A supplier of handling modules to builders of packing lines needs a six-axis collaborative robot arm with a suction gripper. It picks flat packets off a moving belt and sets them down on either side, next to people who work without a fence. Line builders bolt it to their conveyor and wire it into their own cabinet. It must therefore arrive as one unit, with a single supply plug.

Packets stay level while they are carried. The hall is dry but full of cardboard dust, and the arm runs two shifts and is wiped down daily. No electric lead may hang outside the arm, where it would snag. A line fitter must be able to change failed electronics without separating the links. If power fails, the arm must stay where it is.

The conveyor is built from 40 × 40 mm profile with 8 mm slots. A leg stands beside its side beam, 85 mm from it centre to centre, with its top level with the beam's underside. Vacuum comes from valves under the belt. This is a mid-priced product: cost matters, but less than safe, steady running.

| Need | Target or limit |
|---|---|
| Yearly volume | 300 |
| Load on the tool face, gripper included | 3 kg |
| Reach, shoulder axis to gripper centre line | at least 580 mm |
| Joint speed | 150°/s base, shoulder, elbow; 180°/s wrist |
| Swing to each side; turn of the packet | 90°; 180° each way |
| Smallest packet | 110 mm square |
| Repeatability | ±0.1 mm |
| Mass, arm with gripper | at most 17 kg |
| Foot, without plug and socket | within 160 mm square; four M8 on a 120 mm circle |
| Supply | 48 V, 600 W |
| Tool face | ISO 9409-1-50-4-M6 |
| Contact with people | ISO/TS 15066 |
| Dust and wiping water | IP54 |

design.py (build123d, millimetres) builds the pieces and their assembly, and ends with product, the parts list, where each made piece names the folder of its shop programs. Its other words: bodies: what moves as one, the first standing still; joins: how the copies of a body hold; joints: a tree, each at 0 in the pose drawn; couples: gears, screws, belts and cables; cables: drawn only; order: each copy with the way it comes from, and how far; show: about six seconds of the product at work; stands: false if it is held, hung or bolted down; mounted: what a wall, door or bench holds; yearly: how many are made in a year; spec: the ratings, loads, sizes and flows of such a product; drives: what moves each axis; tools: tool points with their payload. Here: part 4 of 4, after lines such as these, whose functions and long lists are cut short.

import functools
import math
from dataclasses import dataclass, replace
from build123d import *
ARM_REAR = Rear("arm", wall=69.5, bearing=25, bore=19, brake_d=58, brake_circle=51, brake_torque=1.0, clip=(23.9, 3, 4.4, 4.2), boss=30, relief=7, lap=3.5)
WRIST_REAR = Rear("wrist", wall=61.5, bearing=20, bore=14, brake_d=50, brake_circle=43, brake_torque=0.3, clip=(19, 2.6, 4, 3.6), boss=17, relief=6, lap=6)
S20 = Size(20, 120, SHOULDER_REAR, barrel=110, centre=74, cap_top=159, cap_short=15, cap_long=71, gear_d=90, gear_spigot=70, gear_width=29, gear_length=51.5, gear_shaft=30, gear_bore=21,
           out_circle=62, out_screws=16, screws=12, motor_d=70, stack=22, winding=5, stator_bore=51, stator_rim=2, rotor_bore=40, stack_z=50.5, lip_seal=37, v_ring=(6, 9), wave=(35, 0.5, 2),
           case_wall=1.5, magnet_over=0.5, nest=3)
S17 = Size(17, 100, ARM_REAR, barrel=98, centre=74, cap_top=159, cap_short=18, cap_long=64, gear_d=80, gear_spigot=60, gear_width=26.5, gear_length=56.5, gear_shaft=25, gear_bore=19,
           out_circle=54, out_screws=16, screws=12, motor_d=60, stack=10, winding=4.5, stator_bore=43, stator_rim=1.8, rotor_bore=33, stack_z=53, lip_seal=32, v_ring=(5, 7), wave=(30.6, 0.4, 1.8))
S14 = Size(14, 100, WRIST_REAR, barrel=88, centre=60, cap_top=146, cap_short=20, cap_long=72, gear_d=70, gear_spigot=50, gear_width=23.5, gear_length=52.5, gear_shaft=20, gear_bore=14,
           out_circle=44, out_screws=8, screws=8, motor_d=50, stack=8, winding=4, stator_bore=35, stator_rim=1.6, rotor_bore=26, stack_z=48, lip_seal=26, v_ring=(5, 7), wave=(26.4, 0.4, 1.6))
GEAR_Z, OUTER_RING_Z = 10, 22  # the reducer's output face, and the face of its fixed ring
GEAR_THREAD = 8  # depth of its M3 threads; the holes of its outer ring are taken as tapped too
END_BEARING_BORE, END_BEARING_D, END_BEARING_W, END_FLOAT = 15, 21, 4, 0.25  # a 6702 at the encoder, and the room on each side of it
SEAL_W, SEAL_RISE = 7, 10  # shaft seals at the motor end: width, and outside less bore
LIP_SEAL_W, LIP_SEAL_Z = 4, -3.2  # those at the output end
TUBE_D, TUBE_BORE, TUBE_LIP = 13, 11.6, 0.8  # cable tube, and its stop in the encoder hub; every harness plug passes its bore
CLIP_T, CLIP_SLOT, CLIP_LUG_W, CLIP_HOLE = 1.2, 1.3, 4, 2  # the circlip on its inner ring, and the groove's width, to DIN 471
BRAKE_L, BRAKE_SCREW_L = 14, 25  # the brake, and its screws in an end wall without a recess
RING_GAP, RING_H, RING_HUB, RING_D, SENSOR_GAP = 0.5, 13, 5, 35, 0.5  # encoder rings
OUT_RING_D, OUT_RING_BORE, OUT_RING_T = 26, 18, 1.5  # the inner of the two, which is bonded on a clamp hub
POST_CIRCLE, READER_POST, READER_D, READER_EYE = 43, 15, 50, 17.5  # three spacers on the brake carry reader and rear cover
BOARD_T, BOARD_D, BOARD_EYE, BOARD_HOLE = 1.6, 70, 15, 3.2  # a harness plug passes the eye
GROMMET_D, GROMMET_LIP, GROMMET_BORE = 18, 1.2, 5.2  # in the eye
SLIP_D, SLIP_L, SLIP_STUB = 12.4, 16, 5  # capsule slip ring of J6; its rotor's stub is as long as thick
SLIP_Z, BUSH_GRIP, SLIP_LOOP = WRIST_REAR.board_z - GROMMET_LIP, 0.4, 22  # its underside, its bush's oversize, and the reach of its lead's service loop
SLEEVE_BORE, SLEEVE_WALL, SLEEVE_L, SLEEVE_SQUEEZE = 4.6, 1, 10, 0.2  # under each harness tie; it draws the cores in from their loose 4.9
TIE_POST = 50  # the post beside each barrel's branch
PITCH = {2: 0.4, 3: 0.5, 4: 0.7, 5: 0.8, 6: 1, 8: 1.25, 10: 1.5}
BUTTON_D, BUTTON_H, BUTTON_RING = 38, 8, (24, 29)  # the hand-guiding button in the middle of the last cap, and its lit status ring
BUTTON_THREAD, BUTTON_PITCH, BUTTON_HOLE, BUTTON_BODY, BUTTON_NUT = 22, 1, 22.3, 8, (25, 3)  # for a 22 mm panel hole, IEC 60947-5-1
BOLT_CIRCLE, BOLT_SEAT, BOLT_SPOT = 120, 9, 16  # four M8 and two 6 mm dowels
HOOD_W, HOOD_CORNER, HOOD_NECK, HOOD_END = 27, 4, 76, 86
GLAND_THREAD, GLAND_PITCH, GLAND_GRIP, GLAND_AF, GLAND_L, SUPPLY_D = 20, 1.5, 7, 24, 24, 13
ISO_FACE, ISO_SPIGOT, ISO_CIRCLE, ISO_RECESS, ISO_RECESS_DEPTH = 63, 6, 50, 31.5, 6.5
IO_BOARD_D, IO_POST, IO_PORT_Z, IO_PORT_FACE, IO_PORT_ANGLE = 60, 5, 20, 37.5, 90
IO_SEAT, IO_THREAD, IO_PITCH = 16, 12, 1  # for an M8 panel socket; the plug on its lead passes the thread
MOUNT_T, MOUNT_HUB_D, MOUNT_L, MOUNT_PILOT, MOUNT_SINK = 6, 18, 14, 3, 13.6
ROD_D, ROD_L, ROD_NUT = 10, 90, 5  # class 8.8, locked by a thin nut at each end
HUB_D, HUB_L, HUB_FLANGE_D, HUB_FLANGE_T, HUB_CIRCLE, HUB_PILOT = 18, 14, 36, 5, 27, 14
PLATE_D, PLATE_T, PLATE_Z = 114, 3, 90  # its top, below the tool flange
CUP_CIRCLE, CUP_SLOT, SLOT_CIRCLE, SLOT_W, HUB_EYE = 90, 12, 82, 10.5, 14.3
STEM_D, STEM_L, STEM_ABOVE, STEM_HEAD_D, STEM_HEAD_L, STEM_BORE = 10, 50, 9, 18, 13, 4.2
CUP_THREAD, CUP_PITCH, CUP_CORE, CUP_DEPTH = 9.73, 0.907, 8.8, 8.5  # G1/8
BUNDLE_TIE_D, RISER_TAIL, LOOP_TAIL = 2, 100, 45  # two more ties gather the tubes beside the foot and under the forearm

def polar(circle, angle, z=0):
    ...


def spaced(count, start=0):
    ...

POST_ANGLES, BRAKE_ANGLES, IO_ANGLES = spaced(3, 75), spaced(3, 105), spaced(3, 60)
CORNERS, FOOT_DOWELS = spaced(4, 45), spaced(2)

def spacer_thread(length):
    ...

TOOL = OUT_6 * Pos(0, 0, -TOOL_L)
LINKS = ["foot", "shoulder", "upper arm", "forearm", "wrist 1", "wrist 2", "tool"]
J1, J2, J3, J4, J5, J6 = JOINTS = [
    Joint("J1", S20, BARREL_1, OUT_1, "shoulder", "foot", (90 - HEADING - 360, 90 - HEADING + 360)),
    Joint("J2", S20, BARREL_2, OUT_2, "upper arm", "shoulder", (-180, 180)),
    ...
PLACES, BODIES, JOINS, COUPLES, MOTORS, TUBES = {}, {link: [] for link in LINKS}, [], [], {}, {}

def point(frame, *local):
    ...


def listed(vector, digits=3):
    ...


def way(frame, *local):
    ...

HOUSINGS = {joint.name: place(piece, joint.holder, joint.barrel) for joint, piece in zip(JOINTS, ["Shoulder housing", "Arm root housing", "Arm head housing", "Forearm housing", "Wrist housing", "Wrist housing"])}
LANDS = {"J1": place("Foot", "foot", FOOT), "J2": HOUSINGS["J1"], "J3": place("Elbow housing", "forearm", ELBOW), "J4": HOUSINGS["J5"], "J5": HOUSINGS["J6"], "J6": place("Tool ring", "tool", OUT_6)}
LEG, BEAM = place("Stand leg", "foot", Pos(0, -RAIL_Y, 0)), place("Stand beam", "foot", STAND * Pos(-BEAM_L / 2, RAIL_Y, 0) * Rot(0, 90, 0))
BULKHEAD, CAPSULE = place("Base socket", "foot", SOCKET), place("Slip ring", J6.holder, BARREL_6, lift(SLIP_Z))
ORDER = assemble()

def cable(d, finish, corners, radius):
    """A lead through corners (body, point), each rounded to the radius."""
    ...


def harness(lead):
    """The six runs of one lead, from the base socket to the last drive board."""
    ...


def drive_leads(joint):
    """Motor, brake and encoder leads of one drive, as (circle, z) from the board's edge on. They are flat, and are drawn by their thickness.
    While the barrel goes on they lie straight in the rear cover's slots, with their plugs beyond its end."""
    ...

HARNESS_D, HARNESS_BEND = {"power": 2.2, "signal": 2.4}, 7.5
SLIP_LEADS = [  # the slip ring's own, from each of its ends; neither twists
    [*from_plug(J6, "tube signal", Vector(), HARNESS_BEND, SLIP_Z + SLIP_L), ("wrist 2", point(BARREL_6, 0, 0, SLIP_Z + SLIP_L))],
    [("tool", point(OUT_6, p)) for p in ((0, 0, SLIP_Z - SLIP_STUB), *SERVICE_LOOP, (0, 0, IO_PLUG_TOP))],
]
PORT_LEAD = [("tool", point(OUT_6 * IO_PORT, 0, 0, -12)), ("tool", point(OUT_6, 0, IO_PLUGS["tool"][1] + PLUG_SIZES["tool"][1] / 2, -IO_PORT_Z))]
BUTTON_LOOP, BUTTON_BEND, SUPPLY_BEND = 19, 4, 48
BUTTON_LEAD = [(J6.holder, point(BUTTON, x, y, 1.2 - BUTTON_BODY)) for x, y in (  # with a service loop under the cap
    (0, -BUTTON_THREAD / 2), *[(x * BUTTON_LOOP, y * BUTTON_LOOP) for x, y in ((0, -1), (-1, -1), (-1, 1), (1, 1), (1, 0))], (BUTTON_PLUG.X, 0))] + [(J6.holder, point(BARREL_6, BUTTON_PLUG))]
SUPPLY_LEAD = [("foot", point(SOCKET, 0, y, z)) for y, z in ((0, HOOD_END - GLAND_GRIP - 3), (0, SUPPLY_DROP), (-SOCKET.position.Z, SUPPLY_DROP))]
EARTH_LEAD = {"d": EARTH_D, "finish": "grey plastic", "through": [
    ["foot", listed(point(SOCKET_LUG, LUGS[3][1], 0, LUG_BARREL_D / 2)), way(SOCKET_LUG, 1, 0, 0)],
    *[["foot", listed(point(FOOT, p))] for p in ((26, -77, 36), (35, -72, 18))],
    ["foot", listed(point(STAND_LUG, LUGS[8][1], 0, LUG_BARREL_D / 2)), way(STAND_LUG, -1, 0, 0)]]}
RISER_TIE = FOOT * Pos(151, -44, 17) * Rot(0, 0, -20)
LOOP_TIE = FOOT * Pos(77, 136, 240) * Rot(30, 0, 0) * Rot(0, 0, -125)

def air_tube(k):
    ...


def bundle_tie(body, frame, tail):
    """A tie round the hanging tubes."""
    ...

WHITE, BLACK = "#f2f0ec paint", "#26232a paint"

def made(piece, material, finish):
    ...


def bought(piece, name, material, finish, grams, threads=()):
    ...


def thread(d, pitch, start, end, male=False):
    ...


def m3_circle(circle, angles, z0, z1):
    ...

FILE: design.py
def size_pieces(j, gear_torques, gear_grams, motor_torque, motor_grams, preload, small_grams):
    n, (rated, average, peak) = j.n, gear_torques
    gear = f"strain wave reducer, heavy-duty hollow unit {n} with crossed roller bearing, {j.ratio} to 1, {rated} N m, {average} N m average, {peak} N m peak, bore {j.gear_bore}"
    motor = f"frameless torque motor {j.motor_d} x {j.stack}, bore {j.rotor_bore}, {motor_torque} N m, 48 V"
    washer, spring = f"Wave washer {j.front_seat}", f"wave spring washer for a {j.front_seat} bearing bore, {j.front_seat - 0.4} x {j.wave[0]} x {j.wave[1]}, {preload} N"
    return (made(f"Cap {n}", "PC-ABS V0", "#26232a plastic") | made(f"Cap gasket {n}", "foam", "black foam")
            | made(f"Output flange {n}", "aluminium 6061-T6", "black anodised aluminium") | made(f"Adapter plate {n}", "aluminium 6061-T6", "aluminium")
            | made(f"Motor housing {n}", "aluminium 6061-T6", "aluminium") | made(f"Rotor shaft {n}", "alloy steel 42CrMo4", "blackened steel")
            | bought(f"Flexspline {n}", gear, "alloy steel", "grey steel", gear_grams[0], m3_circle(j.gear_circle, spaced(j.screws, 180 / j.screws), j.gear_back, j.gear_back - GEAR_THREAD))
            | bought(f"Circular spline {n}", gear, "bearing steel", "bright steel", gear_grams[1], m3_circle(j.out_circle, spaced(j.out_screws), GEAR_Z, GEAR_Z + GEAR_THREAD))
            | bought(f"Wave generator {n}", gear, "alloy steel", "bright steel", gear_grams[2])
            | bought(f"Stator {n}", motor, "laminated silicon steel", "steel", motor_grams[0]) | bought(f"Windings {n}", motor, "copper, potted", "copper", motor_grams[1])
            | bought(f"Rotor {n}", motor, "steel ring with neodymium magnets", "nickel", motor_grams[2])
            | bought(f"Shaft seal {j.gear_shaft}", f"rotary shaft seal {j.gear_shaft} x {j.gear_shaft + SEAL_RISE} x {SEAL_W}, type A, nbr", "rubber NBR", "black rubber", round(0.27 * j.gear_shaft))
            | bought(f"Lip seal {j.gear_shaft}", f"rotary shaft seal {j.gear_shaft} x {j.lip_seal} x {LIP_SEAL_W}, type G, nbr", "rubber NBR", "black rubber", round(0.09 * j.gear_shaft, 1))
            | bought(f"Seam ring {n}", f"V-ring axial lip seal VA-{j.gear_spigot}, fitted width {j.v_ring[1]}, nbr", "rubber NBR", "black rubber", small_grams[0])
            | {washer: bought(washer, spring, "spring steel", "bright steel", small_grams[1])[washer] | {"flexible": True}})


def rear_pieces(r, brake_grams, watts, ring_grams, clip_grams):
    kind = r.name.title()
    brake = f"spring-applied hollow shaft brake {r.brake_torque} N m, 48 V {watts} W, {r.brake_d} x {BRAKE_L}"
    ring_thread = thread(3, 0.5, polar(RING_D, 0, RING_HUB / 2), polar(r.ring_seat, 0, RING_HUB / 2))
    return (made(f"{kind} cable tube", "stainless steel 304", "stainless steel") | made(f"{kind} rear cover", "aluminium 6061-T6", "aluminium")
            | made(f"{kind} bearing retainer", "aluminium 6061-T6", "aluminium")
            | bought(f"Circlip {r.bearing}", f"shaft circlip DIN 471 {r.bearing} x {CLIP_T}, groove {r.clip[0]} x {CLIP_SLOT}", "spring steel", "blackened spring steel", clip_grams)
            | bought(f"{kind} brake", brake, "mild steel S235", "zinc steel", brake_grams, m3_circle(POST_CIRCLE, POST_ANGLES, BRAKE_L, BRAKE_L - 7))
            | bought(f"{kind} brake disc", brake, "steel with friction linings", "black linings", 8)
            | bought(f"{kind} rotor encoder ring", f"magnetic encoder ring {RING_D} on a hub, bore {r.ring_seat}", "bonded ferrite on aluminium", "dark grey plastic", ring_grams, [ring_thread]))


# The castings are heat treated to T6 before they are machined, which their steps leave out
PIECES = made("Foot", "aluminium A356", BLACK) | made("Drive board", "FR4", "blue") | made("Tool board", "FR4", "blue")
for casting in ("Shoulder housing", "Arm root housing", "Arm head housing", "Elbow housing", "Forearm housing", "Wrist housing"):
    PIECES |= made(casting, "aluminium A356", WHITE)
for turned in ("Upper arm tube", "Forearm tube", "Elbow cover", "Tool flange", "Tool ring"):
    PIECES |= made(turned, "aluminium 6061-T6", WHITE)
for sawn in ("Stand beam", "Stand leg", "Cross rail", "Side rail"):
    PIECES |= made(sawn, "aluminium 6063-T6", "aluminium")
PIECES |= made("Sole plate", "aluminium 5052-H32", "black anodised aluminium")
for bright in ("Gripper mount", "Plate hub", "Encoder hub"):
    PIECES |= made(bright, "aluminium 6061-T6", "aluminium")
PIECES |= made("Cup plate", "aluminium 5052-H32", "aluminium") | made("Harness anchor", "aluminium 5052-H32", "aluminium") | made("Cup stem", "brass C360", "nickel")
PIECES |= size_pieces(S20, (52, 64, 113), (365, 315, 224), 0.75, (223, 103, 118), 75, (8, 1.6))
PIECES |= size_pieces(S17, (31, 51, 70), (280, 210, 148), 0.5, (68, 70, 54), 60, (4.5, 1))
PIECES |= size_pieces(S14, (10, 14, 36), (205, 140, 111), 0.25, (40, 43, 33), 50, (3.8, 0.7))
PIECES |= rear_pieces(ARM_REAR, 175, 7, 14, 1.8) | rear_pieces(WRIST_REAR, 115, 5, 16, 1.3) | made("Shoulder cable tube", "stainless steel 304", "stainless steel")
for part in ("brake", "brake disc"):  # the elbow's is of the same size, with weaker springs
    PIECES[f"Elbow {part}"] = PIECES[f"Arm {part}"] | {"bought": f"spring-applied hollow shaft brake 0.6 N m, 48 V 7 W, {ARM_REAR.brake_d} x {BRAKE_L}"}
PIECES |= made("Wrist end cap", "PC-ABS V0", "#26232a plastic") | made("Heat pad", "silicone", "grey rubber")
SLIP_RING, GROMMET = f"capsule slip ring {SLIP_D} x {SLIP_L}, 6 circuits, 1.5 A, 240 V, 250 rpm", f"for a {BOARD_EYE} mm hole in a {BOARD_T} mm panel"
PIECES |= (bought("Output encoder ring", f"magnetic encoder ring, axial, {OUT_RING_D} x {OUT_RING_BORE} x {OUT_RING_T}", "bonded ferrite", "dark grey plastic", 1.5)
           | bought("Encoder reader", f"dual ring magnetic encoder reader {READER_D}, absolute 19 bit, SPI, 3.3 V", "FR4", "green plastic", 7)
           | bought("Harness grommet", f"slit cable grommet, bore {GROMMET_BORE}, {GROMMET}", "rubber EPDM", "black rubber", 1)
           | bought("Harness sleeve", f"silicone cable sleeve, bore 4, wall {SLEEVE_WALL}, {SLEEVE_L} long", "silicone rubber", "black rubber", 0.2)
           | bought("Slip ring grommet", f"slit cable grommet, bore {SLIP_D}, {GROMMET}", "rubber EPDM", "black rubber", 0.5)
           | bought("Slip ring bush", f"slit rubber bush, stepped, {SLIP_STUB} x {TUBE_BORE + BUSH_GRIP:g} x {SLIP_STUB}", "rubber EPDM", "black rubber", 0.5)
           | bought("Slip ring", SLIP_RING, "PA66", "black plastic", 4) | bought("Slip ring rotor", SLIP_RING, "PA66", "black plastic", 1))
for half, grams, end_grams in (("inner", 9, 1.3), ("outer", 17, 2.2)):
    PIECES |= {f"Bearing 20 {half} ring": {"bought": "BEARING 6804"}, f"Bearing 25 {half} ring": {"bought": "BEARING 6805"}}
    PIECES |= bought(f"Bearing 30 {half} ring", "ball bearing 6806, 30 x 42 x 7", "bearing steel", "bright steel", grams)
    PIECES |= bought(f"Bearing 15 {half} ring", f"ball bearing 6702 ZZ, {END_BEARING_BORE} x {END_BEARING_D} x {END_BEARING_W}", "bearing steel", "bright steel", end_grams)
for length, metal, grade, grams in ((IO_POST, "stainless steel", "303", 1.2), (READER_POST, "aluminium", "6061-T6", 1), (TIE_POST, "aluminium", "6061-T6", 3.5)):
    PIECES |= bought(f"Spacer {length}", f"{metal} hexagon spacer M3, {length} long, with a 6 mm stud", f"{metal} {grade}", metal, grams,
                     [thread(3, 0.5, (0, 0, 0), (0, 0, -6), male=True), thread(3, 0.5, (0, 0, length), (0, 0, length - spacer_thread(length)))])
for size in ("M2x12", "M3x5", "M3x6", "M3x10", "M3x14", "M3x16", "M3x20", "M3x22", "M3x25", "M3x30", "M4x14"):
    PIECES[f"Screw {size}"] = {"bought": f"ISO4762 {size}", "finish": "blackened steel"}
for size in ("M8x14", "M8x16", "M8x22", "M8x45"):
    PIECES[f"Screw {size}"] = {"bought": f"ISO4762 {size}", "finish": "zinc steel"}
PIECES |= {
    "Flush screw M3x8": {"bought": "ISO10642 M3x8"},
    "Flush screw M3x12": {"bought": "ISO10642 M3x12"},
    "Flush screw M6x12": {"bought": "ISO10642 M6x12"},
    "Set screw M3x5": {"bought": "ISO4026 M3x5"},
    "Set screw M4x5": {"bought": "ISO4026 M4x5"},
    "Dowel 3x8": {"bought": "ISO2338 3x8"},
    "Dowel 6x12": {"bought": "ISO2338 6x12"},
    "Lock nut M4": {"bought": "ISO10511 M4"},
    "Thin nut M10": {"bought": "ISO4035 M10"},
    "Thin nut M10x1": {"bought": "ISO4035 M10x1", "finish": "nickel"},
    "Gripper rod": {"bought": f"ROD M{ROD_D}x{ROD_L}"},
}
CUP = "bellows suction cup 30 mm, 2.5 folds, silicone, G1/8 male, 24 N"
BULKHEAD_SET = "rectangular power and bus connector, size 3A, bulkhead housing with locking lever, 3 + 4 pins and earth, 40 A, IP65"
PIECES |= (bought("Guide button", f"capacitive touch button {BUTTON_THREAD} mm, head {BUTTON_D}, with LED status ring, 3.3 V 10 mA, IP67", "PC", "#35323a plastic", 14,
                  [thread(BUTTON_THREAD, BUTTON_PITCH, (0, 0, 0), (0, 0, -BUTTON_BODY), True)])
           | bought("Button nut", "thin panel nut M22x1, hexagon 25, 3 thick, brass", "brass", "nickel", 4.1, [thread(BUTTON_THREAD, BUTTON_PITCH, (0, 0, 0), (0, 0, BUTTON_NUT[1]))])
           | bought("Button plug", "keyed wire-to-board connector, 1.25 mm pitch, 4 way, 1 A, header with plug", "PA66", "ivory plastic", 0.3)
           | bought("Harness plug", "keyed wire-to-board power connector XT30, 2 way, 15 A a pin, 30 A peak, header with plug", "PA66", "yellow plastic", 2)
           | bought("Motor plug", "keyed wire-to-board power connector MR30, 3 way, 15 A a pin, 30 A peak, header with plug", "PA66", "yellow plastic", 2.5)
           | bought("Signal plug", "keyed wire-to-board connector, 1.25 mm pitch, 5 way, 1 A, header with plug", "PA66", "ivory plastic", 0.4)
           | bought("Brake plug", "keyed wire-to-board connector, 1.25 mm pitch, 2 way, 1 A, header with plug", "PA66", "ivory plastic", 0.3)
           | bought("Encoder plug", "keyed wire-to-board connector, 1.25 mm pitch, 6 way, 1 A, header with plug", "PA66", "ivory plastic", 0.5)
           | bought("Tool plug", "keyed wire-to-board connector, 1.25 mm pitch, 6 way, 1 A, header with plug", "PA66", "ivory plastic", 0.5)
           | bought("Base socket", BULKHEAD_SET, "zinc die casting, PC insert", "#b4b4b2 paint", 50) | bought("Locking lever", BULKHEAD_SET, "stainless spring steel 301", "stainless steel", 12)
           | bought("Base plug", "rectangular power and bus connector, size 3A, hood with M20 top entry, 3 + 4 pins and earth, 40 A, IP65", "zinc die casting, PC insert", "#b4b4b2 paint", 90,
                    [thread(GLAND_THREAD, GLAND_PITCH, (0, 0, HOOD_END), (0, 0, HOOD_END - GLAND_GRIP - 3))])
           | bought("Cable gland", "brass cable gland M20 x 1.5, cable 7 to 13 mm, IP68", "brass", "nickel", 42, [thread(GLAND_THREAD, GLAND_PITCH, (0, 0, 0), (0, 0, -GLAND_GRIP), True)])
           | bought("Earth lug M3", "bare ring terminal 2.5 mm2, M3", "copper", "tin", 0.7) | bought("Earth lug M8", "bare ring terminal 2.5 mm2, M8", "copper", "tin", 1.5)
           | bought("Large washer M8", "large or penny washer ISO7093 M8, 24 x 2, zinc steel", "mild steel", "zinc steel", 6.2)
           | bought("Slot nut M8", "T-slot nut for profile, slot 8, M8, drop-in with ball, steel", "mild steel", "zinc steel", 12.6, [thread(8, PITCH[8], (0, 0, 1.2), (0, 0, -6.4))])
           | bought("Gusset", "die-cast corner bracket 40 x 40 for slot 8 profile", "aluminium A380", "aluminium", 45)
           | bought("Tool socket", "circular connector M8 A, 6 pins, panel, front mount, 30 V, 1.5 A", "brass", "nickel", 6, [thread(IO_THREAD, IO_PITCH, (0, 0, 0), (0, 0, -12), True)])
           | bought("Air fitting", "push-in pneumatic fitting M5, 6 mm tube, straight, 10 bar", "brass", "nickel", 11, [thread(5, 0.8, (0, 0, 0), (0, 0, -4), True)])
           | bought("Cup fitting", CUP, "brass", "nickel", 12.5, [thread(CUP_THREAD, CUP_PITCH, (0, 0, 0), (0, 0, 7.5), True)])
           | bought("Bellows cup", CUP, "silicone rubber", "#2f74c8 rubber", 5)
           | bought("Cable tie", "cable tie 4.8 x 370, nylon, 220 N", "PA66", "white plastic", 2.5))
PIECES["Gripper mount"]["threads"] = [thread(ROD_D, PITCH[ROD_D], (0, 0, MOUNT_PILOT), (0, 0, -MOUNT_L))]
PIECES["Plate hub"]["threads"] = [thread(ROD_D, PITCH[ROD_D], (0, 0, HUB_L), (0, 0, 0.5 - PLATE_T))]
for strap in ("Anchor tie", "Post tie"):
    PIECES |= bought(strap, "cable tie 3.6 x 140, nylon, 180 N", "PA66", "white plastic", 0.3)
for strap in ("Cable tie", "Anchor tie", "Post tie"):
    PIECES[strap]["flexible"] = True

# Rated and peak N m, and degrees a second. The motors give 63, 35 and 18 N m through gears that pass on 70%; the reducers bear 64, 51 and 14 on average.
# Each joint is rated at the lower of the two. The 3 kg of payload include the gripper.
RATINGS = {S20: (62, 105, 150), S17: (35, 70, 150), S14: (14, 36, 180)}
ARM_GRAMS, GRIPPER_GRAMS, STAND_GRAMS = 12400, 580, 2200

product = {
    "name": "Six-axis collaborative arm with suction gripper",
    "yearly": 300,
    "pieces": PIECES,
    "bodies": BODIES,
    "joins": JOINS,

    "joints": [{"name": j.name, "type": "hinge", "on": on, "moves": moves, "at": listed(j.barrel.position), "axis": way(j.barrel, 0, 0, 1), "range": list(j.range)} for j, on, moves in zip(JOINTS, LINKS, LINKS[1:])]
    + [{"name": j.name + " rotor", "type": "hinge", "on": j.holder, "moves": j.name + " rotor", "at": listed(point(j.barrel, 0, 0, j.size.stack_z)), "axis": way(j.barrel, 0, 0, 1)} for j in JOINTS],
    "couples": COUPLES,  # a rotor's turns against its barrel
    "drives": [{"joint": j.name, "by": MOTORS[j.name], "rated": RATINGS[j.size][0], "peak": RATINGS[j.size][1], "speed": RATINGS[j.size][2], "brake": True} for j in JOINTS],
    "tools": [{"on": "Tool flange-1", "at": listed(TOOL.position), "payload_kg": 3}],
    # Supply: 48 V, 600 W from the control box, which holds the mains part, the fuses and the safety relays. The plug's earth contact earths the foot, and a lead from there the stand.
    #   Three lines with one return run from the base plug from board to board, beside the CAN pair:
    #   +48V, 12.5 A, fused at 15 A, in the power lead: the six bridges, and nothing else. The box's braking resistor stays on it when its relay opens.
    #   ENABLE, 48 V, 0.8 A, fused at 1 A, in the signal lead: the six brake coils, and on each board 12 V, 5 mA for the gate drivers.
    #   LOGIC, 48 V, 0.4 A, fused at 1 A, in the signal lead: on each board 3.3 V, 0.1 A for controller, CAN, current amplifiers and encoder; and the tool.
    # The stop button ramps the axes down, so that the cups keep their load. After 0.5 s at most, two relays open +48V and ENABLE whatever the controllers do:
    #   the gate drivers die and the brakes close, and a motor that still turns can feed neither.
    #   To free someone, a hold-to-release key on the box feeds ENABLE with +48V still off, and the brake of the joint chosen lifts.
    # Each motor (7.2, 5.5 or 3.4 A rated; 12, 11 or 7 A peak) has a lead of three 0.75 mm2 cores to its board's bridge, each brake (48 V, 0.15 A at most)
    #   a two-core lead to the brake switch, and each dual encoder a six-core ribbon to the controller's SPI port.
    # The button in J6's cap has a four-core ribbon to that joint's board, 3.3 V, 10 mA: a touch frees the arm for guiding by hand, and its ring shows the arm's state.
    # The tool board ends the chain beyond the slip ring, on LOGIC: 24 V, 0.5 A, two inputs and two outputs on the M8 socket. The power lead ends at J6's board.
    "cables": [cable(d, "black rubber", corners, HARNESS_BEND) for lead, d in HARNESS_D.items() for corners in harness(lead)]
    + [cable(HARNESS_D["signal"], "black rubber", corners, HARNESS_BEND) for corners in SLIP_LEADS]
    + [lead for joint in JOINTS for lead in drive_leads(joint)]
    + [cable(3, "grey plastic", PORT_LEAD, 10), cable(1.2, "grey plastic", BUTTON_LEAD, BUTTON_BEND), cable(SUPPLY_D, "#3a383c rubber", SUPPLY_LEAD, SUPPLY_BEND), EARTH_LEAD]
    + [air_tube(k) for k in range(4)] + [bundle_tie("foot", RISER_TIE, RISER_TAIL), bundle_tie("forearm", LOOP_TIE, LOOP_TAIL)],
    "order": ORDER,
    "show": [
        {"move": {"J2": -10, "J3": -15, "J4": -25}, "seconds": 0.7},
        {"move": {"J1": 90, "J6": 180}, "seconds": 1.1},
        {"move": {"J2": 20, "J3": -22, "J4": -2}, "seconds": 0.7},  # the packet is set down here
        {"move": {"J2": -10, "J3": -15, "J4": -25}, "seconds": 0.6},
        {"move": {"J1": -90, "J5": -20, "J6": -180}, "seconds": 2.1},
        {"move": {"J1": 0, "J5": 0, "J6": 0}, "seconds": 1.1},
        {"move": {"J2": 0, "J3": 0, "J4": 0}, "seconds": 0.6},
    ],
    "stands": False,
    "mounted": BEAM + LEG,  # both are part of the conveyor's frame
    "spec": {"grams": ARM_GRAMS + GRIPPER_GRAMS + STAND_GRAMS, "volts": 48, "watts": 600, "mates": [["Foot-1", f"PCD {BOLT_CIRCLE}"], ["Tool flange-1", f"PCD {ISO_CIRCLE}"]],
             "flows": [{"of": "air", "bar": -0.8, "bore": 2.4, "in": listed(point(TOOL, polar(CUP_CIRCLE, a, STEM_ABOVE - PLATE_Z - STEM_L - 30))),
                        "out": listed(point(TOOL, polar(CUP_CIRCLE, a, STEM_ABOVE - PLATE_Z + 10)))} for a in CORNERS]},
}
